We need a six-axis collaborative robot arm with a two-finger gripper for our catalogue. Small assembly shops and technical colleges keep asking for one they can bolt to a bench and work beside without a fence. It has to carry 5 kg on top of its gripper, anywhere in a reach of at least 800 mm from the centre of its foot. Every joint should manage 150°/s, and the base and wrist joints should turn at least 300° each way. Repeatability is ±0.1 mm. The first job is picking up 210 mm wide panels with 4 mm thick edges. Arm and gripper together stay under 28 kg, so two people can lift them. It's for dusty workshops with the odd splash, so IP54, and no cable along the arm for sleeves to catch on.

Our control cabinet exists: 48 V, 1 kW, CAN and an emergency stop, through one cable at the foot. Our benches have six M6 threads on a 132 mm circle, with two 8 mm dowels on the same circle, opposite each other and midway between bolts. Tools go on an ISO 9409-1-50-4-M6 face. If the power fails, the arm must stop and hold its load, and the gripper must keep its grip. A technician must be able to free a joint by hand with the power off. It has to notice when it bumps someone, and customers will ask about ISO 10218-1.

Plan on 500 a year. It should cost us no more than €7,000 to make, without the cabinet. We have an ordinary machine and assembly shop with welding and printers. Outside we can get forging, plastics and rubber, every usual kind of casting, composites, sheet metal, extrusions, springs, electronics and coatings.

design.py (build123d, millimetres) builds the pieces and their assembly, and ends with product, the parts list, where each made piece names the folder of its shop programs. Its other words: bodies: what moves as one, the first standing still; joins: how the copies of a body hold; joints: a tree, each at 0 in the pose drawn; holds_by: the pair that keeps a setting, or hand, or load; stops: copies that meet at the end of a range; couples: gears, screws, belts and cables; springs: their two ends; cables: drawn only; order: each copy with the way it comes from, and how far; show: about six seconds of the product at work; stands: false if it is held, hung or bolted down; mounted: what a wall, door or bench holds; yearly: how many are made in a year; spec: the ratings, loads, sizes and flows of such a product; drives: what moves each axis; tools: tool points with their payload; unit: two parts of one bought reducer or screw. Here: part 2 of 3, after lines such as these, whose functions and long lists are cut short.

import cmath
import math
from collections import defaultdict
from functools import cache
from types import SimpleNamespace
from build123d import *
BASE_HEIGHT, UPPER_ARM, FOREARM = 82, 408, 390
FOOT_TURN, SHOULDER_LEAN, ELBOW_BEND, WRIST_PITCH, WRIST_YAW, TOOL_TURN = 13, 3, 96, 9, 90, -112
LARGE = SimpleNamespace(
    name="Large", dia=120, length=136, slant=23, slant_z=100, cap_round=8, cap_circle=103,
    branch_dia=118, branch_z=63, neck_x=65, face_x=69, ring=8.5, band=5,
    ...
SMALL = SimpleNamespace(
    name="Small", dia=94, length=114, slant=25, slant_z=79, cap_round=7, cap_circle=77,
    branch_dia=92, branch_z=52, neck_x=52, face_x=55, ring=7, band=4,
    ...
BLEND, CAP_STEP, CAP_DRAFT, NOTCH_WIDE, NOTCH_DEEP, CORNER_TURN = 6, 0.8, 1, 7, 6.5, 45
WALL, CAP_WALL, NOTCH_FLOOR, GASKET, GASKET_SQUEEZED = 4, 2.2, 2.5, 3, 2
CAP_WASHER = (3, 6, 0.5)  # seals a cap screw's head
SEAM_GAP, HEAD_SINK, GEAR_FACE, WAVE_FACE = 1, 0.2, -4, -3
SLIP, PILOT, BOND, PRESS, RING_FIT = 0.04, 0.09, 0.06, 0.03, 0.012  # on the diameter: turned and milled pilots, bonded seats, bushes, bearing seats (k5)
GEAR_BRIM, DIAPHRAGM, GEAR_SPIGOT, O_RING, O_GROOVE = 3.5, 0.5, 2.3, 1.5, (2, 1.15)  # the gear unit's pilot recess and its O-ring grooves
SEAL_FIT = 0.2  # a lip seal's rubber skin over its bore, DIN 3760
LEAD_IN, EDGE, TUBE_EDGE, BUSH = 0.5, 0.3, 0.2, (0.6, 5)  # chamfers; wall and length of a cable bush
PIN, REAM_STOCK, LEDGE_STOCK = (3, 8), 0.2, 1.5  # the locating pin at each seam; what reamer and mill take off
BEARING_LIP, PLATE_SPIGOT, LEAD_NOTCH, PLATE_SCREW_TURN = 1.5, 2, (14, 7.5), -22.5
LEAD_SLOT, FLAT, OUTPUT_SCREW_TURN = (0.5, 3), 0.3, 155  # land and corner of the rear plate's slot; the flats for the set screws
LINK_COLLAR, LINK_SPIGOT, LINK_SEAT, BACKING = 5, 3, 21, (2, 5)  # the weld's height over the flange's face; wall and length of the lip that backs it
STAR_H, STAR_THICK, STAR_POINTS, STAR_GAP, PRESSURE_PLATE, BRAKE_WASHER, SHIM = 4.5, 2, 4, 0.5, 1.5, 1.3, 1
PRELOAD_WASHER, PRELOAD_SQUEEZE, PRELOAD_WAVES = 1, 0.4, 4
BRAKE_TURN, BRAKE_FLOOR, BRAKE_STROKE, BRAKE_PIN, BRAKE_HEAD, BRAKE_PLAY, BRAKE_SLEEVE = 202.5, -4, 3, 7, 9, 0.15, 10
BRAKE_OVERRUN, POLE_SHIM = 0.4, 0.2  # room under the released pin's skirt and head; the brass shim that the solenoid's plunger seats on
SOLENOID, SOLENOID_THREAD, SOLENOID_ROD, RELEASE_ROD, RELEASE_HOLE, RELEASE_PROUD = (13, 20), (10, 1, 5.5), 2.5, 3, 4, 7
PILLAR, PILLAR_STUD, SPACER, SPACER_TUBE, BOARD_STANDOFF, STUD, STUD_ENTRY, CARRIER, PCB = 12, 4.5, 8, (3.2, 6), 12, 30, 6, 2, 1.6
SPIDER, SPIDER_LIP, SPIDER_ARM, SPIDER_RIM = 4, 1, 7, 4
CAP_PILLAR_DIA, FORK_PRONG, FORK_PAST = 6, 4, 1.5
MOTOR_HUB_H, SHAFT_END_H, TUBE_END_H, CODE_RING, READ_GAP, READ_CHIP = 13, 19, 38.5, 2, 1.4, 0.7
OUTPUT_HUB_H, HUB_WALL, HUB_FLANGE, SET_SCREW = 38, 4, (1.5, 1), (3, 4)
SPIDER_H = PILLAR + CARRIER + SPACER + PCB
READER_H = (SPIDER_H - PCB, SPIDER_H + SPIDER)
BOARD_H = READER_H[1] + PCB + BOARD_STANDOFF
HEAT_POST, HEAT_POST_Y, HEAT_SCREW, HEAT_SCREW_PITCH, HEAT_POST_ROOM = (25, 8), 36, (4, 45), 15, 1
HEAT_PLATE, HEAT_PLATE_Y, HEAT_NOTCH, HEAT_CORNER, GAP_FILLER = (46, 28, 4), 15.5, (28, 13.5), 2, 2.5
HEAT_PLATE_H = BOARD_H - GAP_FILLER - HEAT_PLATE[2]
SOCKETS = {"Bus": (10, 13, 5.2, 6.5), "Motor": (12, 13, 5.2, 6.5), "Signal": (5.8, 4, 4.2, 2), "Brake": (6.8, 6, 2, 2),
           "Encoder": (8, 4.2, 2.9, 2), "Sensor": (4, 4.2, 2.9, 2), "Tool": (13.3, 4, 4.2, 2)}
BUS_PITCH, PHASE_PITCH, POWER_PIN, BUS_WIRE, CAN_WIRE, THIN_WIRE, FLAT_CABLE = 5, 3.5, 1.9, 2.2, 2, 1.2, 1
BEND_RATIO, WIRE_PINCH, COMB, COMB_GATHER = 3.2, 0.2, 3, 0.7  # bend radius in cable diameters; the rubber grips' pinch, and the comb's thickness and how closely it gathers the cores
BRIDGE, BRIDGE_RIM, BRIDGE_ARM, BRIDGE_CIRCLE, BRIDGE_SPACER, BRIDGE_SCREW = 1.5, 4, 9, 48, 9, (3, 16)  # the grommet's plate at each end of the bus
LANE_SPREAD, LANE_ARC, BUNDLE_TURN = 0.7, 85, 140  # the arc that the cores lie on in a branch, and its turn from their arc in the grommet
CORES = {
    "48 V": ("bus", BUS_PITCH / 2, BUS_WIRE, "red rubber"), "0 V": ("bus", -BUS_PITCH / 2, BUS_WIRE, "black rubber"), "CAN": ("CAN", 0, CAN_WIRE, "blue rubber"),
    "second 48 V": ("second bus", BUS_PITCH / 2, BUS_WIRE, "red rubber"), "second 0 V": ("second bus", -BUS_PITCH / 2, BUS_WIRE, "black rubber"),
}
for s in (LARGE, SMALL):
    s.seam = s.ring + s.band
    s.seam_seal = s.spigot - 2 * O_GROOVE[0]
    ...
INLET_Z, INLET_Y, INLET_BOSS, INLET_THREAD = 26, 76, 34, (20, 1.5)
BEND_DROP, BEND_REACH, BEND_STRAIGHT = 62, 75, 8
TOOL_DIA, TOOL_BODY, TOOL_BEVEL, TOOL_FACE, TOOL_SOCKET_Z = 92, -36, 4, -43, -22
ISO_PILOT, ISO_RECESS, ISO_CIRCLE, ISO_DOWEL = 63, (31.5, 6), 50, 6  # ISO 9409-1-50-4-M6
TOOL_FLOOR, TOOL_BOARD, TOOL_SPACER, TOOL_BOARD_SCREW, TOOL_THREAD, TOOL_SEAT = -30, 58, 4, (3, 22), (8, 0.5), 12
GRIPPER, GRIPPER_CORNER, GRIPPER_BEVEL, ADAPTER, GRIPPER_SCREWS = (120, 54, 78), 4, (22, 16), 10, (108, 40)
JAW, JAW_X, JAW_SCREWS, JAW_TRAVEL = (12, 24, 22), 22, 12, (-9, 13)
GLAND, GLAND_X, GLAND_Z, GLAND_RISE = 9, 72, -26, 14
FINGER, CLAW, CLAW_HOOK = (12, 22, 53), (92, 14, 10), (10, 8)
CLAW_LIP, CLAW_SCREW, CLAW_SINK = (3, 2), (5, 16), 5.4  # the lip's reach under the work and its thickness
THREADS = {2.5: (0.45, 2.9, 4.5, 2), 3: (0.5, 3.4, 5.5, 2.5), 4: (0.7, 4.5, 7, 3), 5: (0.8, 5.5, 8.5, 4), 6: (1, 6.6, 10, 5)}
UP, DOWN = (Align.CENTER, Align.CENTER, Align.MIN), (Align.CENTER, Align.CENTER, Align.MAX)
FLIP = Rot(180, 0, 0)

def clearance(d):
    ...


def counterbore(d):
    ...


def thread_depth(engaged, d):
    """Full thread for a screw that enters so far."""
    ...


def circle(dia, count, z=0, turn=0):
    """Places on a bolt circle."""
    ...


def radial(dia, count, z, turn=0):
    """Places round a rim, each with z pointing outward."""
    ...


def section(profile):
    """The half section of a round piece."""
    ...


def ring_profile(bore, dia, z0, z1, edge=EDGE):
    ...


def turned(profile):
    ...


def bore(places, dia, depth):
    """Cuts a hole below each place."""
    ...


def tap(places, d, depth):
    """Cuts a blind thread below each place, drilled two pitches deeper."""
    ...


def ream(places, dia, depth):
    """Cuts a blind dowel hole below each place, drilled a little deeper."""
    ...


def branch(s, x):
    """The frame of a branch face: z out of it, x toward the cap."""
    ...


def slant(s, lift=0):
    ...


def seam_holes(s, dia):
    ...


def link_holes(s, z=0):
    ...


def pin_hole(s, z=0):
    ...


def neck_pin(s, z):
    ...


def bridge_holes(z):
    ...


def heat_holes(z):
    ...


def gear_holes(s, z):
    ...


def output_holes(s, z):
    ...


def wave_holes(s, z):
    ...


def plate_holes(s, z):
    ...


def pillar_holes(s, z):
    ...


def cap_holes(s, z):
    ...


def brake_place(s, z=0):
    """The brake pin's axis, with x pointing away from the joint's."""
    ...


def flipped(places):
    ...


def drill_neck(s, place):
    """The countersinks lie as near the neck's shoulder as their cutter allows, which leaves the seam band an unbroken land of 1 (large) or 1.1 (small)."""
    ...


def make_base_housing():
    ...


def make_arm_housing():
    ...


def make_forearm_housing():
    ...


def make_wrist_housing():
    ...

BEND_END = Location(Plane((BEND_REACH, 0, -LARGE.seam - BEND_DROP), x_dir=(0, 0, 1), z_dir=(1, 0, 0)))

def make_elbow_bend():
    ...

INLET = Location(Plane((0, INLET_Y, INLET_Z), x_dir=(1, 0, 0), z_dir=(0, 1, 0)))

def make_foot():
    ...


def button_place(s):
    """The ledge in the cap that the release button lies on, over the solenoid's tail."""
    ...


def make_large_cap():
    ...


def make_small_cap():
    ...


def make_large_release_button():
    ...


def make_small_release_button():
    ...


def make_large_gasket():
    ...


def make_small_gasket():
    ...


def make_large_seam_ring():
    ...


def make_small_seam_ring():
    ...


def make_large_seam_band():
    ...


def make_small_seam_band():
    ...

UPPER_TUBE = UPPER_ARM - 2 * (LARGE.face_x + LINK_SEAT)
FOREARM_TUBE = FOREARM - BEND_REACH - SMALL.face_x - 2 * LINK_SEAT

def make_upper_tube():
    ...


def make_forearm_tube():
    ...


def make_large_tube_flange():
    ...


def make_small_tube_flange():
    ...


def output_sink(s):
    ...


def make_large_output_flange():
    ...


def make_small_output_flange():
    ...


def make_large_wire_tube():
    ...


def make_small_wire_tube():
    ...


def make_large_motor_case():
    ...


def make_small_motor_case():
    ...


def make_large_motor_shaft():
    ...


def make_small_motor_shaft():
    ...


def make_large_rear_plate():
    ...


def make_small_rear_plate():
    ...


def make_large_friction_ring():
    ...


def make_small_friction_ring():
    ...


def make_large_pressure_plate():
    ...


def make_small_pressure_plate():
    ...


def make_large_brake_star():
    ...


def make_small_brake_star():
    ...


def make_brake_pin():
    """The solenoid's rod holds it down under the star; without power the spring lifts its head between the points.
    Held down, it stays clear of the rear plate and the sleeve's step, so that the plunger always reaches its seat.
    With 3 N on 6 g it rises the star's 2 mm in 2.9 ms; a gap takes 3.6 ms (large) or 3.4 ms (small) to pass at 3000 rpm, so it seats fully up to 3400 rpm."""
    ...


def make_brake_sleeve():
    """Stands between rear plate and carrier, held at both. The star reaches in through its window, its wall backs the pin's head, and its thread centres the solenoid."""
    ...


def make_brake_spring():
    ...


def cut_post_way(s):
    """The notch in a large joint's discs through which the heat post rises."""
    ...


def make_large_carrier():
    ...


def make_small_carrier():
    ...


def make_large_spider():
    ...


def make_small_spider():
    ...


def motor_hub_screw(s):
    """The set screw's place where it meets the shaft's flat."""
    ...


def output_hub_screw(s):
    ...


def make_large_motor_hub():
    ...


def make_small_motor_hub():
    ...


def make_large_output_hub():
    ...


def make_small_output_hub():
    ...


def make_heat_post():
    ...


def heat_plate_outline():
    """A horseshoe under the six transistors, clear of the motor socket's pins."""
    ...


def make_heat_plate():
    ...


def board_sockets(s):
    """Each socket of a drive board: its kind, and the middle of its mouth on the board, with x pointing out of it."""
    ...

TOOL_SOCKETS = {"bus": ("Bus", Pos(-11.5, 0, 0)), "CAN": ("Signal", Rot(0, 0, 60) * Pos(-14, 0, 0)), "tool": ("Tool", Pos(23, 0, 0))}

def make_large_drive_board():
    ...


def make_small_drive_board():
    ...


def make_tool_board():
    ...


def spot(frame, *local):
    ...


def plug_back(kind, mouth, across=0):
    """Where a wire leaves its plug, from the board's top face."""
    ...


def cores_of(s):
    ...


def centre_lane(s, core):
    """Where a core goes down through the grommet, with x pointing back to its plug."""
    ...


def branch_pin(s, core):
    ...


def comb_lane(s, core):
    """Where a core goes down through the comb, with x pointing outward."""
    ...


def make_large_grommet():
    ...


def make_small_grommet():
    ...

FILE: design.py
def wire_bridge(s):
    """Holds a grommet at an end of the bus: the large one in the foot, before the base socket, and the small one over the tool board."""
    with BuildPart() as piece:
        with BuildSketch():
            Circle(s.board_bore / 2 + BRIDGE_RIM)
            SlotCenterToCenter(BRIDGE_CIRCLE, BRIDGE_ARM, rotation=90)
            Circle(s.board_bore / 2, mode=Mode.SUBTRACT)
        extrude(amount=BRIDGE)
        bore(bridge_holes(BRIDGE), clearance(BRIDGE_SCREW[0]), BRIDGE)
    return piece.part


def make_large_wire_bridge():
    return wire_bridge(LARGE)


def make_small_wire_bridge():
    return wire_bridge(SMALL)


# A bridge's grommet hangs head down, against the pull of the twisting cores.
FOOT_GROMMET, TOOL_GROMMET = (Pos(0, 0, PCB) * Rot(0, 0, turn) * FLIP for turn in (90, 180))


def wire_comb(s):
    """A rubber comb on the carrier's rim. The cores snap into its keyholes, which take twist and pull off the branch plugs."""
    lanes = [comb_lane(s, core).position.Y for core in cores_of(s)]
    with BuildPart() as piece:
        with BuildSketch():
            with Locations((s.code_ring[1] / 2 + 4, min(lanes) - 4)):
                Rectangle(s.dia, max(lanes) - min(lanes) + 8, align=(Align.MIN, Align.MIN))
            Circle(s.dia / 2 - WALL - 0.5, mode=Mode.INTERSECT)
            for core in cores_of(s):
                with Locations(comb_lane(s, core)):
                    Circle((CORES[core][2] - WIRE_PINCH) / 2, mode=Mode.SUBTRACT)
                    Rectangle(2 * WALL, CORES[core][2] / 2, align=(Align.MIN, Align.CENTER), mode=Mode.SUBTRACT)
        extrude(amount=COMB)
    return piece.part


def make_large_wire_comb():
    return wire_comb(LARGE)


def make_small_wire_comb():
    return wire_comb(SMALL)


# ================================================================ tool flange and gripper
TOOL_FLANGE_PROFILE = [
    (0, TOOL_FACE + ISO_RECESS[1]), (ISO_RECESS[0], TOOL_FACE + ISO_RECESS[1]), (ISO_RECESS[0], TOOL_FACE, LEAD_IN), (ISO_PILOT, TOOL_FACE, LEAD_IN), (ISO_PILOT, TOOL_BODY),
    (TOOL_DIA, TOOL_BODY, TOOL_BEVEL), (TOOL_DIA, -SMALL.seam), (SMALL.neck, -SMALL.seam), (SMALL.neck, -SEAM_GAP), (SMALL.spigot, -SEAM_GAP, LEAD_IN),
    (SMALL.spigot, -SMALL.seam), (SMALL.neck_bore, -SMALL.seam), (SMALL.neck_bore, TOOL_FLOOR), (0, TOOL_FLOOR)]
TOOL_SOCKET = radial(TOOL_DIA - 2, 1, TOOL_SOCKET_Z)[0]
TOOL_SCREW, TOOL_SINK = (6, 10), 6.4
TOOL_THREAD_DEPTH = thread_depth(TOOL_SCREW[1] - ADAPTER + TOOL_SINK, TOOL_SCREW[0])
TOOL_BOARD_THREAD = thread_depth(TOOL_BOARD_SCREW[1] - BRIDGE - BRIDGE_SPACER - PCB - TOOL_SPACER, TOOL_BOARD_SCREW[0])


def iso_holes(z):
    return circle(ISO_CIRCLE, 4, z, CORNER_TURN)


def make_tool_flange():
    with BuildPart() as piece:
        revolve(section(TOOL_FLANGE_PROFILE), Axis.Z)
        drill_neck(SMALL, Pos())
        tap(flipped(iso_holes(TOOL_FACE)), TOOL_SCREW[0], TOOL_THREAD_DEPTH)  # ISO 9409-1-50-4-M6
        ream(flipped(circle(ISO_CIRCLE, 1, TOOL_FACE)), ISO_DOWEL, ISO_DOWEL)
        tap(bridge_holes(TOOL_FLOOR), TOOL_BOARD_SCREW[0], TOOL_BOARD_THREAD)
        bore([TOOL_SOCKET * Pos(0, 0, 2)], TOOL_SEAT, 2)  # seat and thread of the M8 socket
        bore([TOOL_SOCKET], TOOL_THREAD[0], 12)
    return piece.part


def gripper_holes(z):
    return [Pos(x * GRIPPER_SCREWS[0] / 2, y * GRIPPER_SCREWS[1] / 2, z) for x in (-1, 1) for y in (-1, 1)]


def make_adapter():
    """Joins the gripper to the ISO 9409-1-50-4-M6 face."""
    with BuildPart() as piece:
        with BuildSketch():
            RectangleRounded(*GRIPPER[:2], GRIPPER_CORNER)
        extrude(amount=-ADAPTER)
        revolve(section([(0, 0), (ISO_RECESS[0] - SLIP, 0), (ISO_RECESS[0] - SLIP, 4, LEAD_IN), (0, 4)]), Axis.Z)
        bore(iso_holes(0), clearance(TOOL_SCREW[0]), ADAPTER)
        bore(flipped(iso_holes(-ADAPTER)), counterbore(TOOL_SCREW[0]), TOOL_SINK)
        bore(circle(ISO_CIRCLE, 1), ISO_DOWEL + 0.1, ADAPTER)
        bore(gripper_holes(0), clearance(4), ADAPTER)
    return piece.part


FINGER_LAP, FINGER_SINK = 5, 4.4  # the finger's screws lie this far under its top, and their heads this deep
CLAW_THREAD = thread_depth(CLAW_SCREW[1] - CLAW[2] + CLAW_SINK, CLAW_SCREW[0])


def finger_holes(x):
    return [Pos(x, y * JAW_SCREWS / 2, -FINGER_LAP) * Rot(0, 90, 0) for y in (-1, 1)]


def claw_holes(z):
    return [Pos(FINGER[0] / 2, 0, z)]


def make_finger():
    with BuildPart() as piece:
        Box(*FINGER, align=(Align.MIN, Align.CENTER, Align.MAX))
        with Locations((0, 0, -FINGER[2])):  # slot that keeps the claw square
            Box(2 * FINGER[0], CLAW[1] + 0.1, CLAW[2] / 2, align=UP, mode=Mode.SUBTRACT)
        bore(finger_holes(FINGER[0]), clearance(4), FINGER[0])
        bore(finger_holes(FINGER[0]), counterbore(4), FINGER_SINK)
        tap(flipped(claw_holes(CLAW[2] / 2 - FINGER[2])), CLAW_SCREW[0], CLAW_THREAD)
    return piece.part


def make_claw():
    """The work's edge lies in the hook's groove, between the claw's underside and the lip; the screw's head is sunk out of its way."""
    length, width, thick = CLAW
    with BuildPart() as piece:
        Box(length, width, thick, align=(Align.MIN, Align.CENTER, Align.MAX))
        with Locations((length, 0, -thick)):
            Box(CLAW_HOOK[0], width, CLAW_HOOK[1], align=(Align.MAX, Align.CENTER, Align.MAX))
        with Locations((length - CLAW_HOOK[0], 0, -thick)):
            Box(CLAW_LIP[0], width, CLAW_HOOK[1] - CLAW_LIP[1], align=(Align.MIN, Align.CENTER, Align.MAX), mode=Mode.SUBTRACT)
        bore(claw_holes(0), clearance(CLAW_SCREW[0]), thick)
        bore(flipped(claw_holes(-thick)), counterbore(CLAW_SCREW[0]), CLAW_SINK)
    return piece.part


# ================================================================ bought parts
def hex_socket(key, top, depth):
    with BuildSketch(Plane.XY.offset(top)) as hexagon:
        RegularPolygon(key / 2, 6, major_radius=False)
    extrude(hexagon.sketch, amount=-depth, mode=Mode.SUBTRACT)


@cache
def cap_screw(d, length):
    _, _, head, key = THREADS[d]
    with BuildPart() as screw:
        revolve(section([(0, -length), (d, -length, 0.12 * d), (d, 0), (head, 0), (head, d, 0.1 * d), (0, d)]), Axis.Z)
        hex_socket(key, d, 0.55 * d)
    return screw.part


def countersunk_screw(d, length):
    with BuildPart() as screw:
        revolve(section([(0, -length), (d, -length, 0.1 * d), (d, -0.62 * d), (2.24 * d, 0), (0, 0)]), Axis.Z)
        hex_socket(THREADS[d][3] - 0.5, 0, 0.44 * d)
    return screw.part


@cache
def button_screw(d, length):
    with BuildPart() as screw:
        revolve(section([(0, -length), (d, -length, 0.12 * d), (d, 0), (1.9 * d, 0), (1.9 * d, 0.1 * d), (1.5 * d, 0.36 * d), (0.9 * d, 0.55 * d), (0, 0.55 * d)]), Axis.Z)
        hex_socket(THREADS[d][3] - 0.5, 0.55 * d, 0.35 * d)
    return screw.part


def set_screw(d, length):
    with BuildPart() as screw:
        revolve(section([(0, -length), (d, -length, 0.12 * d), (d, 0), (0, 0)]), Axis.Z)
        hex_socket(d / 2, 0, d / 2)
    return screw.part


def dowel(d, length):
    return turned([(0, 0), (d, 0, 0.1 * d), (d, length, 0.1 * d), (0, length)])


def threaded_rod(d, length):
    return turned([(0, -length), (d, -length, 0.12 * d), (d, 0), (0, 0)])


def spacer(length):
    return turned(ring_profile(*SPACER_TUBE, 0, length, 0))


def standoff_depth(length):
    return min(length - 5, 8)


def standoff(length, stud=0):
    """Male-female, or without a stud tapped right through."""
    with BuildPart() as piece:
        with BuildSketch():
            RegularPolygon(2.75, 6, major_radius=False, rotation=30)
        extrude(amount=length)
        if stud:
            Cylinder(1.5, stud, align=DOWN)
        bore([Pos(0, 0, length)], 3, standoff_depth(length) if stud else length)
    return piece.part


def cap_pillar(length):
    """A round standoff with two flats at its top for the spanner."""
    with BuildPart() as piece:
        Cylinder(CAP_PILLAR_DIA / 2, length, align=UP)
        Cylinder(1.5, PILLAR_STUD, align=DOWN)
        with Locations((3.5, 0, length), (-3.5, 0, length)):
            Box(2, CAP_PILLAR_DIA, 5, align=DOWN, mode=Mode.SUBTRACT)
        bore([Pos(0, 0, length)], 3, standoff_depth(length))
    return piece.part


def bearing_ring(size, outer):
    hole, dia, width = size
    race = hole + 0.32 * (dia - hole)
    if outer:
        return turned([(race + 0.5, 0), (dia, 0, EDGE), (dia, width, EDGE), (race + 0.5, width)])
    return turned([(hole, 0, EDGE), (race, 0), (race, width), (hole, width, EDGE)])


def lip_seal(size):
    shaft, dia, width = size
    skin = dia + SEAL_FIT
    return turned([(shaft + 2, 0), (skin, 0, EDGE), (skin, width, EDGE), (dia - 2.5, width), (dia - 2.5, 1.5), (shaft + 3, 1.5), (shaft + 3, width - 0.5),
                   (shaft + 1, width - 0.5), (shaft, width - 1.2), (shaft, width - 1.6)])


def o_ring(hole):
    """Lies on the floor of its groove, and is squeezed by 23 %."""
    with BuildPart() as piece:
        with Locations((0, 0, O_RING / 2 - O_GROOVE[1])):
            Torus((hole + O_RING) / 2, O_RING / 2)
    return piece.part


def o_groove(hole, low):
    revolve(section(ring_profile(hole, hole + 2 * O_GROOVE[0], low, low + O_GROOVE[1], 0)), Axis.Z, mode=Mode.SUBTRACT)


def flexspline(s):
    """The gear unit's fixed part: the hat-shaped flexspline on the crossed-roller bearing's outer ring, with an H6 pilot recess over its diaphragm."""
    brim, cup, ring = s.gear_top - GEAR_BRIM, s.flex_dia, s.spline_dia + 0.2
    with BuildPart() as piece:
        revolve(section([(cup - 0.8, WAVE_FACE), (cup, WAVE_FACE), (cup, brim), (ring, brim), (ring, s.gear_ring_z), (s.gear_dia - PILOT, s.gear_ring_z, EDGE),
                         (s.gear_dia - PILOT, s.gear_top, LEAD_IN), (s.gear_pilot, s.gear_top, EDGE), (s.gear_pilot, brim + DIAPHRAGM), (cup - 0.8, brim + DIAPHRAGM)]), Axis.Z)
        o_groove(s.gear_seals[1], s.gear_top - O_GROOVE[1])
        bore(gear_holes(s, s.gear_top), clearance(s.gear_screw[0]), s.gear_top - s.gear_ring_z)
    return piece.part


def circular_spline(s):
    """The gear unit's output: the toothed rigid ring on the crossed-roller bearing's inner ring."""
    top, teeth = s.gear_top - GEAR_BRIM - 0.2, s.flex_dia + 0.2
    with BuildPart() as piece:
        revolve(section([(teeth, GEAR_FACE), (s.spline_dia, GEAR_FACE, LEAD_IN), (s.spline_dia, top), (teeth + 3, top), (teeth + 3, s.gear_ring_z), (teeth, s.gear_ring_z)]), Axis.Z)
        o_groove(s.gear_seals[0], GEAR_FACE)
        bore(flipped(output_holes(s, GEAR_FACE)), s.output_screw[0], 10)
    return piece.part


def wave_generator(s):
    (web, nose), seal, rim = s.wave_web, s.tube_seal, s.flex_dia - 1
    with BuildPart() as piece:
        revolve(section([(seal[1], WAVE_FACE), (rim, WAVE_FACE), (rim, nose + 2), (s.front[0], nose + 2, EDGE), (s.front[0], nose), (s.shaft_bore, nose),
                         (s.shaft_bore, web), (seal[1] - 1, web), (seal[1] - 1, WAVE_FACE + seal[2]), (seal[1], WAVE_FACE + seal[2])]), Axis.Z)
        bore(wave_holes(s, nose), clearance(s.wave_screw[0]), nose - web)
    return piece.part


def stator(s):
    (low, high), iron, copper, inner = s.stack, s.stator_dia - BOND, s.stator_dia - 4, s.stator_bore + 2
    return turned([(inner, low - s.winding, 1), (copper, low - s.winding, 1), (copper, low), (iron, low, EDGE), (iron, high), (copper, high), (copper, high + s.winding, 1),
                   (inner, high + s.winding, 1), (inner, high), (s.stator_bore, high), (s.stator_bore, low), (inner, low)])


def rotor(s):
    return turned(ring_profile(s.rotor_bore, s.stator_bore - 1, s.stack[0] - 1, s.stack[1] + 1))


def wave_washer(hole, dia, strip, gap, squeeze, waves):
    """Drawn higher than its gap by what it is squeezed. Its rate is E b t^3 N^4 / (2.4 D^3) x dia / hole, its stress 3 pi P D / (4 b t^2 N^2)."""
    rise, turns = gap + squeeze - strip, [360 * k / (12 * waves) for k in range(12 * waves)]
    height = lambda turn: (rise * (1 - math.cos(math.radians(waves * turn))) - squeeze) / 2
    rims = [Edge.make_spline([Vector(d / 2, 0, height(turn)).rotate(Axis.Z, turn) for turn in turns], periodic=True) for d in (hole, dia)]
    with BuildPart() as piece:
        add(Solid.extrude(Face.make_surface_from_curves(*rims), (0, 0, strip)))
    return piece.part


def preload_washer(s):
    """Gives 39 N at 510 MPa (large) or 20 N at 670 MPa (small)."""
    return wave_washer(s.rear[1] - 3, s.rear[1] - 0.5, s.preload_strip, PRELOAD_WASHER, PRELOAD_SQUEEZE, PRELOAD_WAVES)


def brake_washer(s):
    """Presses the star between its linings with 450 N (large) or 98 N (small). The star is set to slip at 2.7 or 0.42 N m."""
    return wave_washer(s.rear[0] + 0.4, *s.brake_washer, BRAKE_WASHER, s.brake_squeeze, s.brake_waves)


def shim(s):
    """Chosen in steps of 0.05 to set the brake's slip torque, which is measured once the linings have run in."""
    return turned(ring_profile(s.rear[0] + 0.1, s.shim, 0, SHIM, 0))


def circlip(s):
    """Drawn without its eyes"""
    groove, _, thick, dia = s.circlip
    with BuildPart() as piece:
        revolve(section(ring_profile(groove, dia, 0, thick, 0)), Axis.Z, 345)
    return piece.part


def gap_filler():
    """Dispensed onto the heat plate, it takes up the stack's tolerance and cures round the transistors without bending the board."""
    with BuildPart() as piece:
        extrude(heat_plate_outline(), amount=GAP_FILLER)
    return piece.part


def reader(s, chip_on_top=False):
    """An encoder's reader: a ring board with a notch for the solenoid, and the sensor chip toward its code ring."""
    with BuildPart() as piece:
        with BuildSketch():
            Circle(s.case_dia / 2 + 1)
            Circle(s.code_ring[0] / 2 + 1, mode=Mode.SUBTRACT)
            with Locations(brake_place(s) * Pos(10, 0)):
                SlotCenterToCenter(20, SOLENOID[0] + 2, mode=Mode.SUBTRACT)
        extrude(amount=PCB)
        cut_post_way(s)
        with Locations((0, -sum(s.code_ring) / 4 - 0.5, PCB * chip_on_top)):
            Box(5, 3.5, READ_CHIP, align=UP if chip_on_top else DOWN)
        bore(pillar_holes(s, PCB), 3.2, PCB)
    return piece.part


SOLENOID_NOSE, SOLENOID_POLE = STAR_H - STAR_GAP + BRAKE_STROKE - PILLAR - CARRIER, 5


def solenoid():
    """Pulled in by 48 V for 0.05 s (1.3 A, 1820 ampere-turns, 5.5 N cold against the spring's 1.6), then held on its pole's shim by 320 ampere-turns (9 N cold against 3.2)."""
    (dia, length), (thread, _, threaded), rod, tail = SOLENOID, SOLENOID_THREAD, SOLENOID_ROD + 0.2, RELEASE_ROD + 0.2
    return turned([(rod, SOLENOID_NOSE), (BRAKE_HEAD - 1, SOLENOID_NOSE), (BRAKE_HEAD - 1, -threaded), (thread, -threaded), (thread, 0), (dia, 0), (dia, length, LEAD_IN), (tail, length),
                   (tail, length - 1), (6.2, length - 1), (6.2, SOLENOID_POLE + POLE_SHIM), (rod, SOLENOID_POLE + POLE_SHIM)])


def plunger():
    """Its tail stands up through the drive board, under the cap's release button, which pushes it down to free the joint without power."""
    tip, low, top, end = SOLENOID_NOSE - BRAKE_STROKE, SOLENOID_POLE + POLE_SHIM, SOLENOID[1] - BRAKE_STROKE - 1.5, BOARD_H + PCB + RELEASE_PROUD - PILLAR - CARRIER
    return turned([(0, tip), (SOLENOID_ROD, tip), (SOLENOID_ROD, low), (6, low), (6, top), (RELEASE_ROD, top), (RELEASE_ROD, end, LEAD_IN), (0, end)])


def plug_nose(kind, tight=0):
    """The keyed outline that a plug and its socket share."""
    width, _, height, _ = SOCKETS[kind]
    y, z, key = (width + tight) / 2 - 0.6, height - 0.6, height / 4
    with BuildSketch(Plane.YZ) as nose:
        Polygon((-y, 0.6), (y, 0.6), (y, z - key), (y - key, z), (-y, z), align=None)
    return nose.sketch


def socket(kind):
    width, depth, height, _ = SOCKETS[kind]
    with BuildPart() as piece:
        Box(depth, width, height, align=(Align.MAX, Align.CENTER, Align.MIN))
        extrude(plug_nose(kind), amount=depth / 2, dir=(-1, 0, 0), mode=Mode.SUBTRACT)
    return piece.part


def plug(kind):
    width, depth, height, grip = SOCKETS[kind]
    with BuildPart() as piece:
        with Locations((0, 0, height / 2)):
            Box(grip, width, height - 0.6, align=(Align.MIN, Align.CENTER, Align.CENTER))
        extrude(plug_nose(kind, PRESS), amount=depth / 2, dir=(-1, 0, 0))
    return piece.part


def cable_bush(s):
    """Lines a mouth of the wire tube."""
    (wall, length), d = BUSH, s.wire_tube[1]
    return turned([(d - 2 * wall, -length, EDGE), (d - BOND, -length, EDGE), (d - BOND, 0), (d + 3, 0), (d + 3, wall), (d - 2 * wall, wall, LEAD_IN)])


def round_socket(thread, inside, collar, nose):
    """A screw-in circular socket: thread below z = 0, hexagon and coupling nose above."""
    with BuildPart() as piece:
        with BuildSketch():
            RegularPolygon(collar[0] / 2, 6, major_radius=False)
        extrude(amount=collar[1])
        Cylinder(thread / 2, inside, align=DOWN)
        Cylinder(nose[0] / 2, collar[1] + nose[1], align=UP)
    return piece.part


def round_plug(nose, dia, length):
    return turned([(nose[0] - PRESS, 0), (dia, 0, LEAD_IN), (dia, 0.45 * length, LEAD_IN), (0.8 * dia, 0.45 * length), (0.8 * dia, 0.75 * length), (0.55 * dia, length),
                   (0, length), (0, nose[1]), (nose[0] - PRESS, nose[1])])


INLET_SOCKET, INLET_PLUG = (INLET_THREAD[0], 12, (24, 4), (19, 9)), (25, 40)
M8_SOCKET, M8_PLUG = (TOOL_THREAD[0], 8, (10, 2), (8, 4)), (10, 13)
JAW_SUNK, RACK = 10, (40, 5, 4)  # how deep the jaws run in the gripper's guide, and the rack on each


def gripper_case():
    (length, width, height), (run, rise) = GRIPPER, GRIPPER_BEVEL
    with BuildPart() as piece:
        with BuildSketch():
            RectangleRounded(length, width, GRIPPER_CORNER)
        extrude(amount=-height)
        with BuildSketch(Plane.XZ):
            Polygon((length / 2, rise - height), (length / 2 - run, -height), (length / 2, -height), align=None)
            mirror(about=Plane.YZ)
        extrude(amount=width, both=True, mode=Mode.SUBTRACT)
        with Locations((0, 0, -height)):
            Box(2 * (JAW_X + JAW_TRAVEL[1]), JAW[1] + 0.1, JAW_SUNK + RACK[2] + 0.1, align=UP, mode=Mode.SUBTRACT)
        bore(gripper_holes(0), 4, 10)
        with Locations(Pos(length / 2, 0, GLAND_Z) * Rot(0, 90, 0)):  # the lead's elbow gland
            Cylinder(GLAND / 2, GLAND_X + GLAND / 2 - length / 2, align=UP)
        with Locations((GLAND_X, 0, GLAND_Z)):
            Cylinder(GLAND / 2 - 1, GLAND_RISE, align=UP)
    return piece.part


def gripper_jaw():
    with BuildPart() as piece:
        with Locations((0, 0, JAW_SUNK + 1)):
            Box(*JAW, align=(Align.MAX, Align.CENTER, Align.MAX))
        with Locations((0, 0.3, JAW_SUNK + 1)):
            Box(*RACK, align=(Align.MAX, Align.MIN, Align.MIN))
            Box(JAW[0], JAW[1], 0.6, align=(Align.MAX, Align.MAX, Align.MAX), mode=Mode.SUBTRACT)  # the other jaw's rack passes here
        bore(finger_holes(0), 4, 10)
    return piece.part


# ================================================================ where everything stands
def on_neck(s):
    return branch(s, s.neck_x + s.seam)


def joint(number, size, housing_name, place, output, carried_by_output=False):
    """A joint: where its housing and its output flange stand, and the bodies of its moving groups."""
    inner, outer = LINKS[number - 1], LINKS[number]
    case, out = (outer, inner) if carried_by_output else (inner, outer)
    return SimpleNamespace(name=f"J{number}", s=size, housing=housing_name, place=place, output=output, inner=inner, outer=outer, case=case, out=out,
                           rotor=f"J{number} rotor", star=f"J{number} slip", pin=f"J{number} brake", sense=-1 if carried_by_output else 1)


LINKS = ["base", "shoulder", "upper arm", "forearm", "wrist 1", "wrist 2", "tool"]
BASE_AT = Pos(0, 0, BASE_HEIGHT)
SHOULDER_AT = BASE_AT * on_neck(LARGE) * Rot(0, 0, SHOULDER_LEAN)
ELBOW_AT = SHOULDER_AT * Pos(UPPER_ARM, 0, 0) * Rot(0, 0, 180)
BEND_AT = ELBOW_AT * Rot(0, 0, 180 + ELBOW_BEND)

WRIST_1_AT = BEND_AT * Pos(FOREARM, 0, SMALL.branch_z - LARGE.seam - BEND_DROP) * Rot(0, 180, 0)
WRIST_2_AT = WRIST_1_AT * Rot(0, 0, WRIST_PITCH) * on_neck(SMALL).inverse()
WRIST_3_AT = WRIST_2_AT * Rot(0, 0, WRIST_YAW) * on_neck(SMALL).inverse()
TOOL_AT = WRIST_3_AT * Rot(0, 0, TOOL_TURN)
FOOT_AT = Rot(0, 0, FOOT_TURN)
GRIPPER_AT = TOOL_AT * Pos(0, 0, TOOL_FACE - ADAPTER)
J1, J2, J3, J4, J5, J6 = JOINTS = [
    joint(1, LARGE, "Base housing", BASE_AT, FOOT_AT * BASE_AT, carried_by_output=True),
    joint(2, LARGE, "Arm housing", SHOULDER_AT, BASE_AT * on_neck(LARGE), carried_by_output=True),
    joint(3, LARGE, "Arm housing", ELBOW_AT, BEND_AT),
    joint(4, SMALL, "Forearm housing", WRIST_1_AT, WRIST_2_AT * on_neck(SMALL)),
    joint(5, SMALL, "Wrist housing", WRIST_2_AT, WRIST_3_AT * on_neck(SMALL)),
    joint(6, SMALL, "Wrist housing", WRIST_3_AT, TOOL_AT),
]

PLACES, BODIES = defaultdict(list), {link: [] for link in LINKS}


def stand(piece, body, frame, places=(Pos(),)):
    """Stands copies of a piece on a body, and gives their names."""
    first = len(PLACES[piece])
    PLACES[piece] += [frame * place for place in places]
    names = [f"{piece}-{k + 1}" for k in range(first, len(PLACES[piece]))]
    BODIES.setdefault(body, []).extend(names)
    return names


def at_z(*heights):
    return [Pos(0, 0, z) for z in heights]


def stand_joint(j):
    """Stands all pieces of a joint; j.has gives their copies' names by what they are."""
    s, j.has = j.s, {}
    deck, brake = s.deck, brake_place(s, s.deck + BRAKE_FLOOR)
    solenoid_at, board = brake_place(s, deck + PILLAR + CARRIER), Pos(0, 0, s.board_top)
    sized = [
        (j.case, j.place, {
            "cap": at_z(0), "release button": [button_place(s)], "gasket": [Location(slant(s)) * Pos(GASKET_SQUEEZED / 2 * math.tan(math.radians(s.slant)), 0, 0)], "flexspline": at_z(0), "gear screw": flipped(gear_holes(s, s.gear_ring_z)), "motor case": at_z(0),
            "stator": at_z(0), "shaft seal": [Pos(0, 0, s.seal_z + s.shaft_seal[2]) * FLIP], "front bearing outer": at_z(s.front_z), "rear bearing outer": at_z(s.rear_z),
            "preload washer": at_z(s.rear_z + s.rear[2]), "rear plate": at_z(0), "carrier": at_z(deck + PILLAR), "reader": at_z(deck + READER_H[0]), "output reader": at_z(deck + READER_H[1]),
            "drive board": at_z(deck + BOARD_H), "grommet": at_z(deck + BOARD_H), "cap pillar": cap_holes(s, s.ledge[1]), "case O-ring": at_z(s.gear_top),
            "wire comb": at_z(deck + PILLAR + CARRIER), "spider": at_z(deck + SPIDER_H), "tube bearing outer": at_z(s.tube_bearing_z)}),
        (j.out, j.output, {
            "circular spline": at_z(0), "output flange": at_z(0), "output screw": flipped(output_holes(s, output_sink(s) - s.seam)), "output O-ring": [Pos(0, 0, GEAR_FACE) * FLIP],
            "seam screw": seam_holes(s, s.neck - 2 * HEAD_SINK), "seam ring": [Rot(0, 0, 180)], "seam band": at_z(0), "seam O-ring": [Pos(0, 0, -s.seam) * FLIP]}),
        (j.out, j.place, {
            "wire tube": [Rot(0, 0, OUTPUT_SCREW_TURN)], "tube bearing inner": at_z(s.tube_bearing_z), "output hub": at_z(0), "output code ring": at_z(s.ring_z[1]),
            "cable bush": [Pos(0, 0, -s.seam) * FLIP, Pos(0, 0, deck + TUBE_END_H)]}),
        (j.rotor, j.place, {
            "wave generator": at_z(0), "wave screw": flipped(wave_holes(s, s.wave_web[0])), "tube seal": [Pos(0, 0, WAVE_FACE + s.tube_seal[2]) * FLIP], "motor shaft": at_z(0),
            "rotor": at_z(0), "front bearing inner": at_z(s.front_z), "rear bearing inner": at_z(s.rear_z), "friction ring": at_z(0),
            "pressure plate": at_z(deck + STAR_H + STAR_THICK), "brake washer": at_z(s.clip_z - SHIM - BRAKE_WASHER), "shim": at_z(s.clip_z - SHIM), "circlip": at_z(s.clip_z),
            "motor hub": at_z(0), "motor code ring": at_z(s.ring_z[0])}),
        (j.star, j.place, {"brake star": [Pos(0, 0, deck + STAR_H) * Rot(0, 0, BRAKE_TURN)]}),
    ]
    for body, frame, pieces in sized:
        for what, places in pieces.items():
            j.has[what] = stand(f"{s.name} {what}", body, frame, places)
    for what, piece, body, frame, places in [
        ("housing", j.housing, j.case, j.place, at_z(0)),
        ("cap washer", "Cap seal washer", j.case, j.place, cap_holes(s, s.length - NOTCH_DEEP)),
        ("cap screw", "Cap screw", j.case, j.place, cap_holes(s, s.length - NOTCH_DEEP + CAP_WASHER[2])),
        ("plate screw", "Plate screw", j.case, j.place, plate_holes(s, deck)),
        ("pillar", "Pillar", j.case, j.place, pillar_holes(s, deck)),
        ("stud", "Stud", j.case, j.place, pillar_holes(s, deck + PILLAR - STUD_ENTRY + STUD)),
        ("spacer", "Spacer", j.case, j.place, pillar_holes(s, deck + PILLAR + CARRIER)),
        ("standoff", "Board standoff", j.case, j.place, pillar_holes(s, deck + BOARD_H - BOARD_STANDOFF)),
        ("board screw", "Board screw", j.case, j.place, pillar_holes(s, s.board_top)),
        ("sleeve", "Brake sleeve", j.case, j.place, [brake]),
        ("spring", "Brake spring", j.case, j.place, [brake]),
        ("solenoid", "Solenoid", j.case, j.place, [solenoid_at]),
        ("brake pin", "Brake pin", j.pin, j.place, [brake]),
        ("plunger", "Solenoid plunger", j.pin, j.place, [solenoid_at]),
        ("motor set screw", "Set screw", j.rotor, j.place, [motor_hub_screw(s) * Pos(0, 0, SET_SCREW[1])]),
        ("output set screw", "Set screw", j.out, j.place, [output_hub_screw(s) * Pos(0, 0, SET_SCREW[1])]),
        ("locating pin", "Locating pin", j.out, j.output, neck_pin(s, -s.seam - PIN[1] / 2)),
    ]:
        j.has[what] = stand(piece, body, frame, places)
    if s is LARGE:
        filler_z = deck + BOARD_H - GAP_FILLER
        for piece, places in {"Heat post": at_z(deck), "Heat plate": at_z(deck + HEAT_PLATE_H), "Heat screw": heat_holes(filler_z - HEAD_SINK), "Gap filler": at_z(filler_z)}.items():
            j.has[piece.lower()] = stand(piece, j.case, j.place, places)
    j.plugged = [use for use in board_sockets(s) if j is not J3 or use != "centre second bus"]  # one pair is enough beyond the elbow
    for use, (kind, mouth) in board_sockets(s).items():
        j.has[f"{use} socket"] = stand(f"{kind} socket", j.case, j.place * board, [mouth])
        j.has[f"{use} plug"] = stand(f"{kind} plug", j.case, j.place * board, [mouth] * (use in j.plugged))


def stand_bridge(s, body, frame, grommet_at, spacer_z, screw, screws_at):
    """A wire bridge with its grommet, spacers and screws; the frame lies on its underside."""
    return SimpleNamespace(plate=stand(f"{s.name} wire bridge", body, frame), grommet=stand(f"{s.name} grommet", body, frame * grommet_at),
                           spacers=stand("Bridge spacer", body, frame, bridge_holes(spacer_z)), screws=stand(screw, body, frame, screws_at))


def stand_tube_end(s, body, face):
    """A tube's flange with its screws and locating pin."""
    return SimpleNamespace(face=face, flange=stand(f"{s.name} tube flange", body, face), pin=stand("Locating pin", body, face, pin_hole(s, -PIN[1] / 2)),
                           screws=stand(f"{s.name} flange screw", body, face, link_holes(s, s.link_thick - s.link_sink)))


for j in JOINTS:
    stand_joint(j)
UPPER_ENDS = [stand_tube_end(LARGE, "upper arm", place * branch(LARGE, LARGE.face_x)) for place in (SHOULDER_AT, ELBOW_AT)]
FOREARM_ENDS = [stand_tube_end(SMALL, "forearm", face) for face in (BEND_AT * BEND_END, WRIST_1_AT * branch(SMALL, SMALL.face_x))]
stand("Foot", "base", FOOT_AT)
stand("Base socket", "base", FOOT_AT * INLET)
stand("Base plug", "base", FOOT_AT * INLET, at_z(INLET_SOCKET[2][1]))
FOOT_BRIDGE_AT = J1.output * Pos(0, 0, -LARGE.seam - BRIDGE_SPACER - BRIDGE)
FOOT_BRIDGE = stand_bridge(LARGE, "base", FOOT_BRIDGE_AT, FOOT_GROMMET, BRIDGE, "Bridge screw", flipped(bridge_holes(0)))
stand("Upper tube", "upper arm", UPPER_ENDS[0].face, at_z(LINK_SEAT))
stand("Elbow bend", "forearm", BEND_AT)
stand("Forearm tube", "forearm", FOREARM_ENDS[0].face, at_z(LINK_SEAT))
TOOL_BOARD_AT = TOOL_AT * Pos(0, 0, TOOL_FLOOR + TOOL_SPACER + PCB)
stand("Tool flange", "tool", TOOL_AT)
stand("Tool board", "tool", TOOL_BOARD_AT, at_z(-PCB))
TOOL_SPACERS = stand("Tool spacer", "tool", TOOL_AT, bridge_holes(TOOL_FLOOR))
TOOL_BRIDGE = stand_bridge(SMALL, "tool", TOOL_BOARD_AT * Pos(0, 0, BRIDGE_SPACER), TOOL_GROMMET, -BRIDGE_SPACER, "Tool board screw", bridge_holes(BRIDGE))
TOOL_BOARD_SOCKETS, TOOL_BOARD_PLUGS = ([stand(f"{kind} {part}", "tool", TOOL_BOARD_AT, [mouth])[0] for kind, mouth in TOOL_SOCKETS.values()] for part in ("socket", "plug"))
stand("M8 socket", "tool", TOOL_AT * TOOL_SOCKET)
stand("M8 plug", "tool", TOOL_AT * TOOL_SOCKET, at_z(M8_SOCKET[2][1]))
stand("Tool dowel", "tool", TOOL_AT, circle(ISO_CIRCLE, 1, TOOL_FACE - ISO_DOWEL))
stand("Adapter", "tool", TOOL_AT, at_z(TOOL_FACE))
ADAPTER_SCREWS = stand("Adapter screw", "tool", GRIPPER_AT, flipped(iso_holes(TOOL_SINK)))
CASE_SCREWS = stand("Gripper screw", "tool", GRIPPER_AT, gripper_holes(ADAPTER))
stand("Gripper", "tool", GRIPPER_AT)
JAWS_AT = {side: GRIPPER_AT * Rot(0, 0, turn) * Pos(JAW_X, 0, -GRIPPER[2] - 1) for side, turn in (("right jaw", 0), ("left jaw", 180))}
for side, frame in JAWS_AT.items():
    stand("Gripper jaw", side, frame)
    stand("Finger", side, frame)
    stand("Finger screw", side, frame, finger_holes(FINGER[0] - FINGER_SINK))
    stand("Claw", side, frame, at_z(CLAW[2] / 2 - FINGER[2]))
    stand("Claw screw", side, frame, flipped(claw_holes(CLAW_SINK - CLAW[2] / 2 - FINGER[2])))


def copies(piece, shape):
    return [place * shape for place in PLACES[piece]]


if __name__ == "__main__":
    assembly = Compound(children=[
        *copies("Foot", make_foot()),  # Foot
        *copies("Base housing", make_base_housing()),  # Base housing
        *copies("Arm housing", make_arm_housing()),  # Arm housing
        *copies("Forearm housing", make_forearm_housing()),  # Forearm housing
        *copies("Wrist housing", make_wrist_housing()),  # Wrist housing
        *copies("Elbow bend", make_elbow_bend()),  # Elbow bend
        *copies("Upper tube", make_upper_tube()),  # Upper tube
        *copies("Forearm tube", make_forearm_tube()),  # Forearm tube
        *copies("Tool flange", make_tool_flange()),  # Tool flange
        *copies("Tool board", make_tool_board()),  # Tool board
        *copies("Adapter", make_adapter()),  # Adapter
        *copies("Finger", make_finger()),  # Finger
        *copies("Claw", make_claw()),  # Claw
        *copies("Brake pin", make_brake_pin()),  # Brake pin
        *copies("Brake sleeve", make_brake_sleeve()),  # Brake sleeve
        *copies("Brake spring", make_brake_spring()),  # Brake spring
        *copies("Heat post", make_heat_post()),  # Heat post
        *copies("Heat plate", make_heat_plate()),  # Heat plate
        *copies("Large cap", make_large_cap()),  # Large cap
        *copies("Large release button", make_large_release_button()),  # Large release button
        *copies("Large gasket", make_large_gasket()),  # Large gasket
        *copies("Large seam ring", make_large_seam_ring()),  # Large seam ring
        *copies("Large seam band", make_large_seam_band()),  # Large seam band
        *copies("Large tube flange", make_large_tube_flange()),  # Large tube flange
        *copies("Large output flange", make_large_output_flange()),  # Large output flange
        *copies("Large wire tube", make_large_wire_tube()),  # Large wire tube
        *copies("Large motor case", make_large_motor_case()),  # Large motor case
        *copies("Large motor shaft", make_large_motor_shaft()),  # Large motor shaft
        *copies("Large rear plate", make_large_rear_plate()),  # Large rear plate
        *copies("Large friction ring", make_large_friction_ring()),  # Large friction ring
        *copies("Large pressure plate", make_large_pressure_plate()),  # Large pressure plate
        *copies("Large brake star", make_large_brake_star()),  # Large brake star
        *copies("Large carrier", make_large_carrier()),  # Large carrier
        *copies("Large spider", make_large_spider()),  # Large spider
        *copies("Large grommet", make_large_grommet()),  # Large grommet
        *copies("Large wire comb", make_large_wire_comb()),  # Large wire comb
        *copies("Large wire bridge", make_large_wire_bridge()),  # Large wire bridge
        *copies("Large motor hub", make_large_motor_hub()),  # Large motor hub
        *copies("Large output hub", make_large_output_hub()),  # Large output hub
        *copies("Large drive board", make_large_drive_board()),  # Large drive board
        *copies("Large flexspline", flexspline(LARGE)),  # Large flexspline
        *copies("Large circular spline", circular_spline(LARGE)),  # Large circular spline
        *copies("Large wave generator", wave_generator(LARGE)),  # Large wave generator
        *copies("Large stator", stator(LARGE)),  # Large stator
        *copies("Large rotor", rotor(LARGE)),  # Large rotor
        *copies("Large front bearing outer", bearing_ring(LARGE.front, outer=True)),  # Large front bearing outer
        *copies("Large front bearing inner", bearing_ring(LARGE.front, outer=False)),  # Large front bearing inner
        *copies("Large rear bearing outer", bearing_ring(LARGE.rear, outer=True)),  # Large rear bearing outer
        *copies("Large rear bearing inner", bearing_ring(LARGE.rear, outer=False)),  # Large rear bearing inner
        *copies("Large tube bearing outer", bearing_ring(LARGE.tube_bearing, outer=True)),  # Large tube bearing outer
        *copies("Large tube bearing inner", bearing_ring(LARGE.tube_bearing, outer=False)),  # Large tube bearing inner
        *copies("Large shaft seal", lip_seal(LARGE.shaft_seal)),  # Large shaft seal
        *copies("Large tube seal", lip_seal(LARGE.tube_seal)),  # Large tube seal
        *copies("Large preload washer", preload_washer(LARGE)),  # Large preload washer
        *copies("Large brake washer", brake_washer(LARGE)),  # Large brake washer
        *copies("Large shim", shim(LARGE)),  # Large shim
        *copies("Large circlip", circlip(LARGE)),  # Large circlip
        *copies("Large motor code ring", turned(ring_profile(*LARGE.code_ring, 0, CODE_RING))),  # Large motor code ring
        *copies("Large output code ring", turned(ring_profile(*LARGE.code_ring, 0, CODE_RING))),  # Large output code ring
        *copies("Large reader", reader(LARGE)),  # Large reader
        *copies("Large output reader", reader(LARGE, chip_on_top=True)),  # Large output reader
        *copies("Large case O-ring", o_ring(LARGE.gear_seals[1])),  # Large case O-ring
        *copies("Large output O-ring", o_ring(LARGE.gear_seals[0])),  # Large output O-ring
        *copies("Large seam O-ring", o_ring(LARGE.seam_seal)),  # Large seam O-ring
        *copies("Large cable bush", cable_bush(LARGE)),  # Large cable bush
        *copies("Large cap pillar", cap_pillar(LARGE.cap_pillar)),  # Large cap pillar
        *copies("Large gear screw", cap_screw(*LARGE.gear_screw)),  # Large gear screw
        *copies("Large output screw", cap_screw(*LARGE.output_screw)),  # Large output screw
        *copies("Large wave screw", cap_screw(*LARGE.wave_screw)),  # Large wave screw
        *copies("Large seam screw", countersunk_screw(*LARGE.seam_screw)),  # Large seam screw
        *copies("Large flange screw", cap_screw(*LARGE.link_screw)),  # Large flange screw
        *copies("Small cap", make_small_cap()),  # Small cap
        *copies("Small release button", make_small_release_button()),  # Small release button
        *copies("Small gasket", make_small_gasket()),  # Small gasket
        *copies("Small seam ring", make_small_seam_ring()),  # Small seam ring
        *copies("Small seam band", make_small_seam_band()),  # Small seam band
        *copies("Small tube flange", make_small_tube_flange()),  # Small tube flange
        *copies("Small output flange", make_small_output_flange()),  # Small output flange
        *copies("Small wire tube", make_small_wire_tube()),  # Small wire tube
        *copies("Small motor case", make_small_motor_case()),  # Small motor case
        *copies("Small motor shaft", make_small_motor_shaft()),  # Small motor shaft
        *copies("Small rear plate", make_small_rear_plate()),  # Small rear plate
        *copies("Small friction ring", make_small_friction_ring()),  # Small friction ring
        *copies("Small pressure plate", make_small_pressure_plate()),  # Small pressure plate
        *copies("Small brake star", make_small_brake_star()),  # Small brake star
        *copies("Small carrier", make_small_carrier()),  # Small carrier
        *copies("Small spider", make_small_spider()),  # Small spider
        *copies("Small grommet", make_small_grommet()),  # Small grommet
        *copies("Small wire comb", make_small_wire_comb()),  # Small wire comb
        *copies("Small wire bridge", make_small_wire_bridge()),  # Small wire bridge
        *copies("Small motor hub", make_small_motor_hub()),  # Small motor hub
        *copies("Small output hub", make_small_output_hub()),  # Small output hub
        *copies("Small drive board", make_small_drive_board()),  # Small drive board
        *copies("Small flexspline", flexspline(SMALL)),  # Small flexspline
        *copies("Small circular spline", circular_spline(SMALL)),  # Small circular spline
        *copies("Small wave generator", wave_generator(SMALL)),  # Small wave generator
        *copies("Small stator", stator(SMALL)),  # Small stator
        *copies("Small rotor", rotor(SMALL)),  # Small rotor
        *copies("Small front bearing outer", bearing_ring(SMALL.front, outer=True)),  # Small front bearing outer
        *copies("Small front bearing inner", bearing_ring(SMALL.front, outer=False)),  # Small front bearing inner
        *copies("Small rear bearing outer", bearing_ring(SMALL.rear, outer=True)),  # Small rear bearing outer
        *copies("Small rear bearing inner", bearing_ring(SMALL.rear, outer=False)),  # Small rear bearing inner
        *copies("Small tube bearing outer", bearing_ring(SMALL.tube_bearing, outer=True)),  # Small tube bearing outer
        *copies("Small tube bearing inner", bearing_ring(SMALL.tube_bearing, outer=False)),  # Small tube bearing inner
        *copies("Small shaft seal", lip_seal(SMALL.shaft_seal)),  # Small shaft seal
        *copies("Small tube seal", lip_seal(SMALL.tube_seal)),  # Small tube seal
        *copies("Small preload washer", preload_washer(SMALL)),  # Small preload washer
        *copies("Small brake washer", brake_washer(SMALL)),  # Small brake washer
        *copies("Small shim", shim(SMALL)),  # Small shim
        *copies("Small circlip", circlip(SMALL)),  # Small circlip
        *copies("Small motor code ring", turned(ring_profile(*SMALL.code_ring, 0, CODE_RING))),  # Small motor code ring
        *copies("Small output code ring", turned(ring_profile(*SMALL.code_ring, 0, CODE_RING))),  # Small output code ring
        *copies("Small reader", reader(SMALL)),  # Small reader
        *copies("Small output reader", reader(SMALL, chip_on_top=True)),  # Small output reader
        *copies("Small case O-ring", o_ring(SMALL.gear_seals[1])),  # Small case O-ring
        *copies("Small output O-ring", o_ring(SMALL.gear_seals[0])),  # Small output O-ring
        *copies("Small seam O-ring", o_ring(SMALL.seam_seal)),  # Small seam O-ring
        *copies("Small cable bush", cable_bush(SMALL)),  # Small cable bush
        *copies("Small cap pillar", cap_pillar(SMALL.cap_pillar)),  # Small cap pillar
        *copies("Small gear screw", cap_screw(*SMALL.gear_screw)),  # Small gear screw
        *copies("Small output screw", cap_screw(*SMALL.output_screw)),  # Small output screw
        *copies("Small wave screw", cap_screw(*SMALL.wave_screw)),  # Small wave screw
        *copies("Small seam screw", countersunk_screw(*SMALL.seam_screw)),  # Small seam screw
        *copies("Small flange screw", cap_screw(*SMALL.link_screw)),  # Small flange screw
        *copies("Solenoid", solenoid()),  # Solenoid
        *copies("Solenoid plunger", plunger()),  # Solenoid plunger
        *copies("Pillar", standoff(PILLAR, PILLAR_STUD)),  # Pillar
        *copies("Stud", threaded_rod(3, STUD)),  # Stud
        *copies("Spacer", spacer(SPACER)),  # Spacer
        *copies("Board standoff", standoff(BOARD_STANDOFF)),  # Board standoff
        *copies("Bridge spacer", spacer(BRIDGE_SPACER)),  # Bridge spacer
        *copies("Tool spacer", spacer(TOOL_SPACER)),  # Tool spacer
        *copies("Bridge screw", button_screw(*BRIDGE_SCREW)),  # Bridge screw
        *copies("Tool board screw", button_screw(*TOOL_BOARD_SCREW)),  # Tool board screw
        *copies("Heat screw", countersunk_screw(*HEAT_SCREW)),  # Heat screw
        *copies("Gap filler", gap_filler()),  # Gap filler
        *copies("Plate screw", cap_screw(3, 10)),  # Plate screw
        *copies("Board screw", button_screw(3, 6)),  # Board screw
        *copies("Cap screw", button_screw(3, 8)),  # Cap screw
        *copies("Cap seal washer", turned(ring_profile(*CAP_WASHER[:2], 0, CAP_WASHER[2], 0))),  # Cap seal washer
        *copies("Set screw", set_screw(*SET_SCREW)),  # Set screw
        *copies("Locating pin", dowel(*PIN)),  # Locating pin
        *copies("Bus socket", socket("Bus")),  # Bus socket
        *copies("Bus plug", plug("Bus")),  # Bus plug
        *copies("Motor socket", socket("Motor")),  # Motor socket
        *copies("Motor plug", plug("Motor")),  # Motor plug
        *copies("Signal socket", socket("Signal")),  # Signal socket
        *copies("Signal plug", plug("Signal")),  # Signal plug
        *copies("Brake socket", socket("Brake")),  # Brake socket
        *copies("Brake plug", plug("Brake")),  # Brake plug
        *copies("Encoder socket", socket("Encoder")),  # Encoder socket
        *copies("Encoder plug", plug("Encoder")),  # Encoder plug
        *copies("Sensor socket", socket("Sensor")),  # Sensor socket
        *copies("Sensor plug", plug("Sensor")),  # Sensor plug
        *copies("Tool socket", socket("Tool")),  # Tool socket
        *copies("Tool plug", plug("Tool")),  # Tool plug
        *copies("Base socket", round_socket(*INLET_SOCKET)),  # Base socket
        *copies("Base plug", round_plug(INLET_SOCKET[3], *INLET_PLUG)),  # Base plug
        *copies("M8 socket", round_socket(*M8_SOCKET)),  # M8 socket
        *copies("M8 plug", round_plug(M8_SOCKET[3], *M8_PLUG)),  # M8 plug
        *copies("Tool dowel", dowel(ISO_DOWEL, 2 * ISO_DOWEL)),  # Tool dowel
        *copies("Adapter screw", cap_screw(*TOOL_SCREW)),  # Adapter screw
        *copies("Gripper", gripper_case()),  # Gripper
        *copies("Gripper jaw", gripper_jaw()),  # Gripper jaw
        *copies("Gripper screw", cap_screw(4, 16)),  # Gripper screw
        *copies("Finger screw", cap_screw(4, 16)),  # Finger screw
        *copies("Claw screw", cap_screw(*CLAW_SCREW)),  # Claw screw
    ])


# ================================================================ wiring
def on(body, frame, *points):
    return [(body, spot(frame, *p)) for p in points]


def cable(d, finish, corners):
    """A cable along (body, point) corners, each rounded to the least bend radius."""
    ways = [(b[1] - a[1]).normalized() for a, b in zip(corners, corners[1:])]
    through = [(*corners[0], ways[0])]
    for (body, point), before, after in zip(corners[1:], ways, ways[1:]):
        turn = math.radians(before.get_angle(after))
        back, middle = BEND_RATIO * d * math.tan(turn / 2), (before + after).normalized()
        if turn < 0.2:
            through.append((body, point, middle))
        else:
            crown = point + (after - before).normalized() * BEND_RATIO * d * (1 / math.cos(turn / 2) - 1)
            through += [(body, point - before * back, before), (body, crown, middle), (body, point + after * back, after)]
    through.append((*corners[-1], ways[-1]))
    return {"d": d, "finish": finish, "through": [[body, list(point), list(way)] for body, point, way in through]}


def twisted(start, end, about, steps=4):
    """Places across a bore that wind from start to end, by the angle that is nearest to about."""
    a, b = complex(*start), complex(*end)
    turn = (math.degrees(cmath.phase(b / a)) - about + 180) % 360 - 180 + about
    places = [cmath.rect(abs(a) + (abs(b) - abs(a)) * k / steps, cmath.phase(a) + math.radians(turn) * k / steps) for k in range(steps + 1)]
    return [(p.real, p.imag) for p in places]


def branch_lane(s, core):
    """Where a core lies across a branch, in the branch's frame: on an arc, in the order of the plugs."""
    lane = cmath.rect(s.lane + LANE_SPREAD, math.radians(LANE_ARC) * branch_pin(s, core)[1] / s.branch_can[1])
    return lane.real, lane.imag


def centre_run(j, core, end):
    """From the core's pin of the centre plug, through the grommet and down the wire tube to the place end in the output flange."""
    s, (use, across, *_) = j.s, CORES[core]
    x, y, z = plug_back(*board_sockets(s)[f"centre {use}"], across)
    top, turned_by = tuple(centre_lane(s, core).position)[:2], j.place.inverse() * j.output
    lanes = twisted(top, tuple(spot(turned_by, *end, 0))[:2], (turned_by.orientation.Z + BUNDLE_TURN + 180) % 360 - 180)
    tube = [(j.case if k < 2 else j.out, spot(j.place, *lane, s.ring_z[1] * (1 - k / 4))) for k, lane in enumerate(lanes)]
    return on(j.case, j.place, (x, y, s.board_top + z), (*top, s.board_top + z)) + tube + on(j.out, j.output, (*end, 1 - s.seam))


def branch_run(j, core, hand=1):
    """From the core's pin of the branch plug, down through the comb and out into the branch."""
    s, (u, v) = j.s, branch_lane(j.s, core)
    (x, y, z), (comb_x, comb_y, _) = branch_pin(s, core), comb_lane(s, core).position
    out, comb = x + BEND_RATIO * CORES[core][2] + 0.2, s.deck + PILLAR + CARRIER
    return on(j.case, j.place, (x, y, s.board_top + z), (out, y, s.board_top + z), (comb_x, comb_y, comb + COMB + 1), (comb_x, comb_y, comb - 1), (comb_x, -v, s.branch_z + hand * u))


def link_run(body, face, start, length):
    """Half a turn along a link's tube."""
    return on(body, face, *((*lane, length * k / 4) for k, lane in enumerate(twisted(start, (-start[0], -start[1]), 180))))


def bus_cables(core):
    """One core of the bus, in lengths from the base socket to the tool board. It takes the same pin of every plug; the second pair ends at the elbow.
    Each length is gripped at both ends of its joint, and is cut 7 mm longer than the way between the grips, which a turn each way takes up."""
    use, across, d, finish = CORES[core]
    large, cores = branch_lane(LARGE, core), cores_of(LARGE)
    u, v, _ = (FOOT_GROMMET * centre_lane(LARGE, cores[-1 - cores.index(core)])).position
    lengths = [
        on("base", FOOT_AT, (u, INLET_Y - INLET_SOCKET[1], INLET_Z + v), (u, v, INLET_Z + v)) + on("base", FOOT_BRIDGE_AT, (u, v, 0)) + centre_run(J1, core, (u, v))[::-1],
        branch_run(J1, core) + centre_run(J2, core, large)[::-1],
        branch_run(J2, core) + link_run("upper arm", UPPER_ENDS[0].face, large, UPPER_TUBE + 2 * LINK_SEAT) + branch_run(J3, core, -1)[::-1],
    ]
    if core in cores_of(SMALL):
        u, v = small = branch_lane(SMALL, core)
        forearm = on("forearm", BEND_AT, (u, v, BEND_END.position.Z + u)) + link_run("forearm", FOREARM_ENDS[0].face, (u, -v), FOREARM_TUBE + 2 * LINK_SEAT)
        kind, mouth = TOOL_SOCKETS[use]
        x, y, z = plug_back(kind, mouth, across)
        down = tuple((TOOL_GROMMET * centre_lane(SMALL, core)).position)[:2]
        lengths += [
            centre_run(J3, core, small) + forearm + branch_run(J4, core)[::-1],
            centre_run(J4, core, small) + branch_run(J5, core)[::-1],
            centre_run(J5, core, small) + branch_run(J6, core)[::-1],
            centre_run(J6, core, down) + on("tool", TOOL_BOARD_AT, (*down, z), (x, y, z)),
        ]
    return [cable(d, finish, corners) for corners in lengths]

def joint_leads(j):
    """The three phase leads, the pairs of the winding's thermistor and the solenoid, and the two encoders' flat cables."""
    s, sockets, leads = j.s, board_sockets(j.s), []
    lead = lambda d, finish, *points: leads.append(cable(d, finish, on(j.case, j.place, *points)))
    for across, colour in ((-PHASE_PITCH, "yellow"), (0, "green"), (PHASE_PITCH, "white")):
        x, y, z = plug_back(*sockets["motor"], across)
        out, low, high = y + BEND_RATIO * s.phase_wire + 0.2, s.rim_z - 5, s.board_top + z
        lead(s.phase_wire, f"{colour} rubber", (x, s.stator_dia / 2 - 2, low), (x, out, low), (x, out, high), (x, y, high))
    x, y, z = plug_back(*sockets["thermistor"])
    out, beside, high = y + BEND_RATIO * THIN_WIRE + 1, LEAD_NOTCH[0] / 2 - THIN_WIRE, s.board_top + z
    lead(THIN_WIRE, "blue rubber", (beside, s.stator_dia / 2 - 2.5, low), (beside, out, low), (x, out, high), (x, y, high))
    (x, y, z), coil = plug_back(*sockets["brake"]), brake_place(s).position
    out, low, high = -s.board_dia / 2 - 2.5, s.deck + SPIDER_H + SPIDER / 2, s.board_top + z
    lead(THIN_WIRE, "red rubber", (coil.X - SOLENOID[0] / 2, coil.Y, low), (out, coil.Y, low), (out, y, high), (x, y, high))
    for use, h in zip(("motor encoder", "output encoder"), READER_H):
        x, y, z = plug_back(*sockets[use])
        low, high = s.deck + h + PCB + FLAT_CABLE / 2 + 0.1, s.board_top + z
        lead(FLAT_CABLE, "grey rubber", (x, 3 - s.case_dia / 2, low), (x, out, low), (x, out, high), (x, y, high))
    return leads
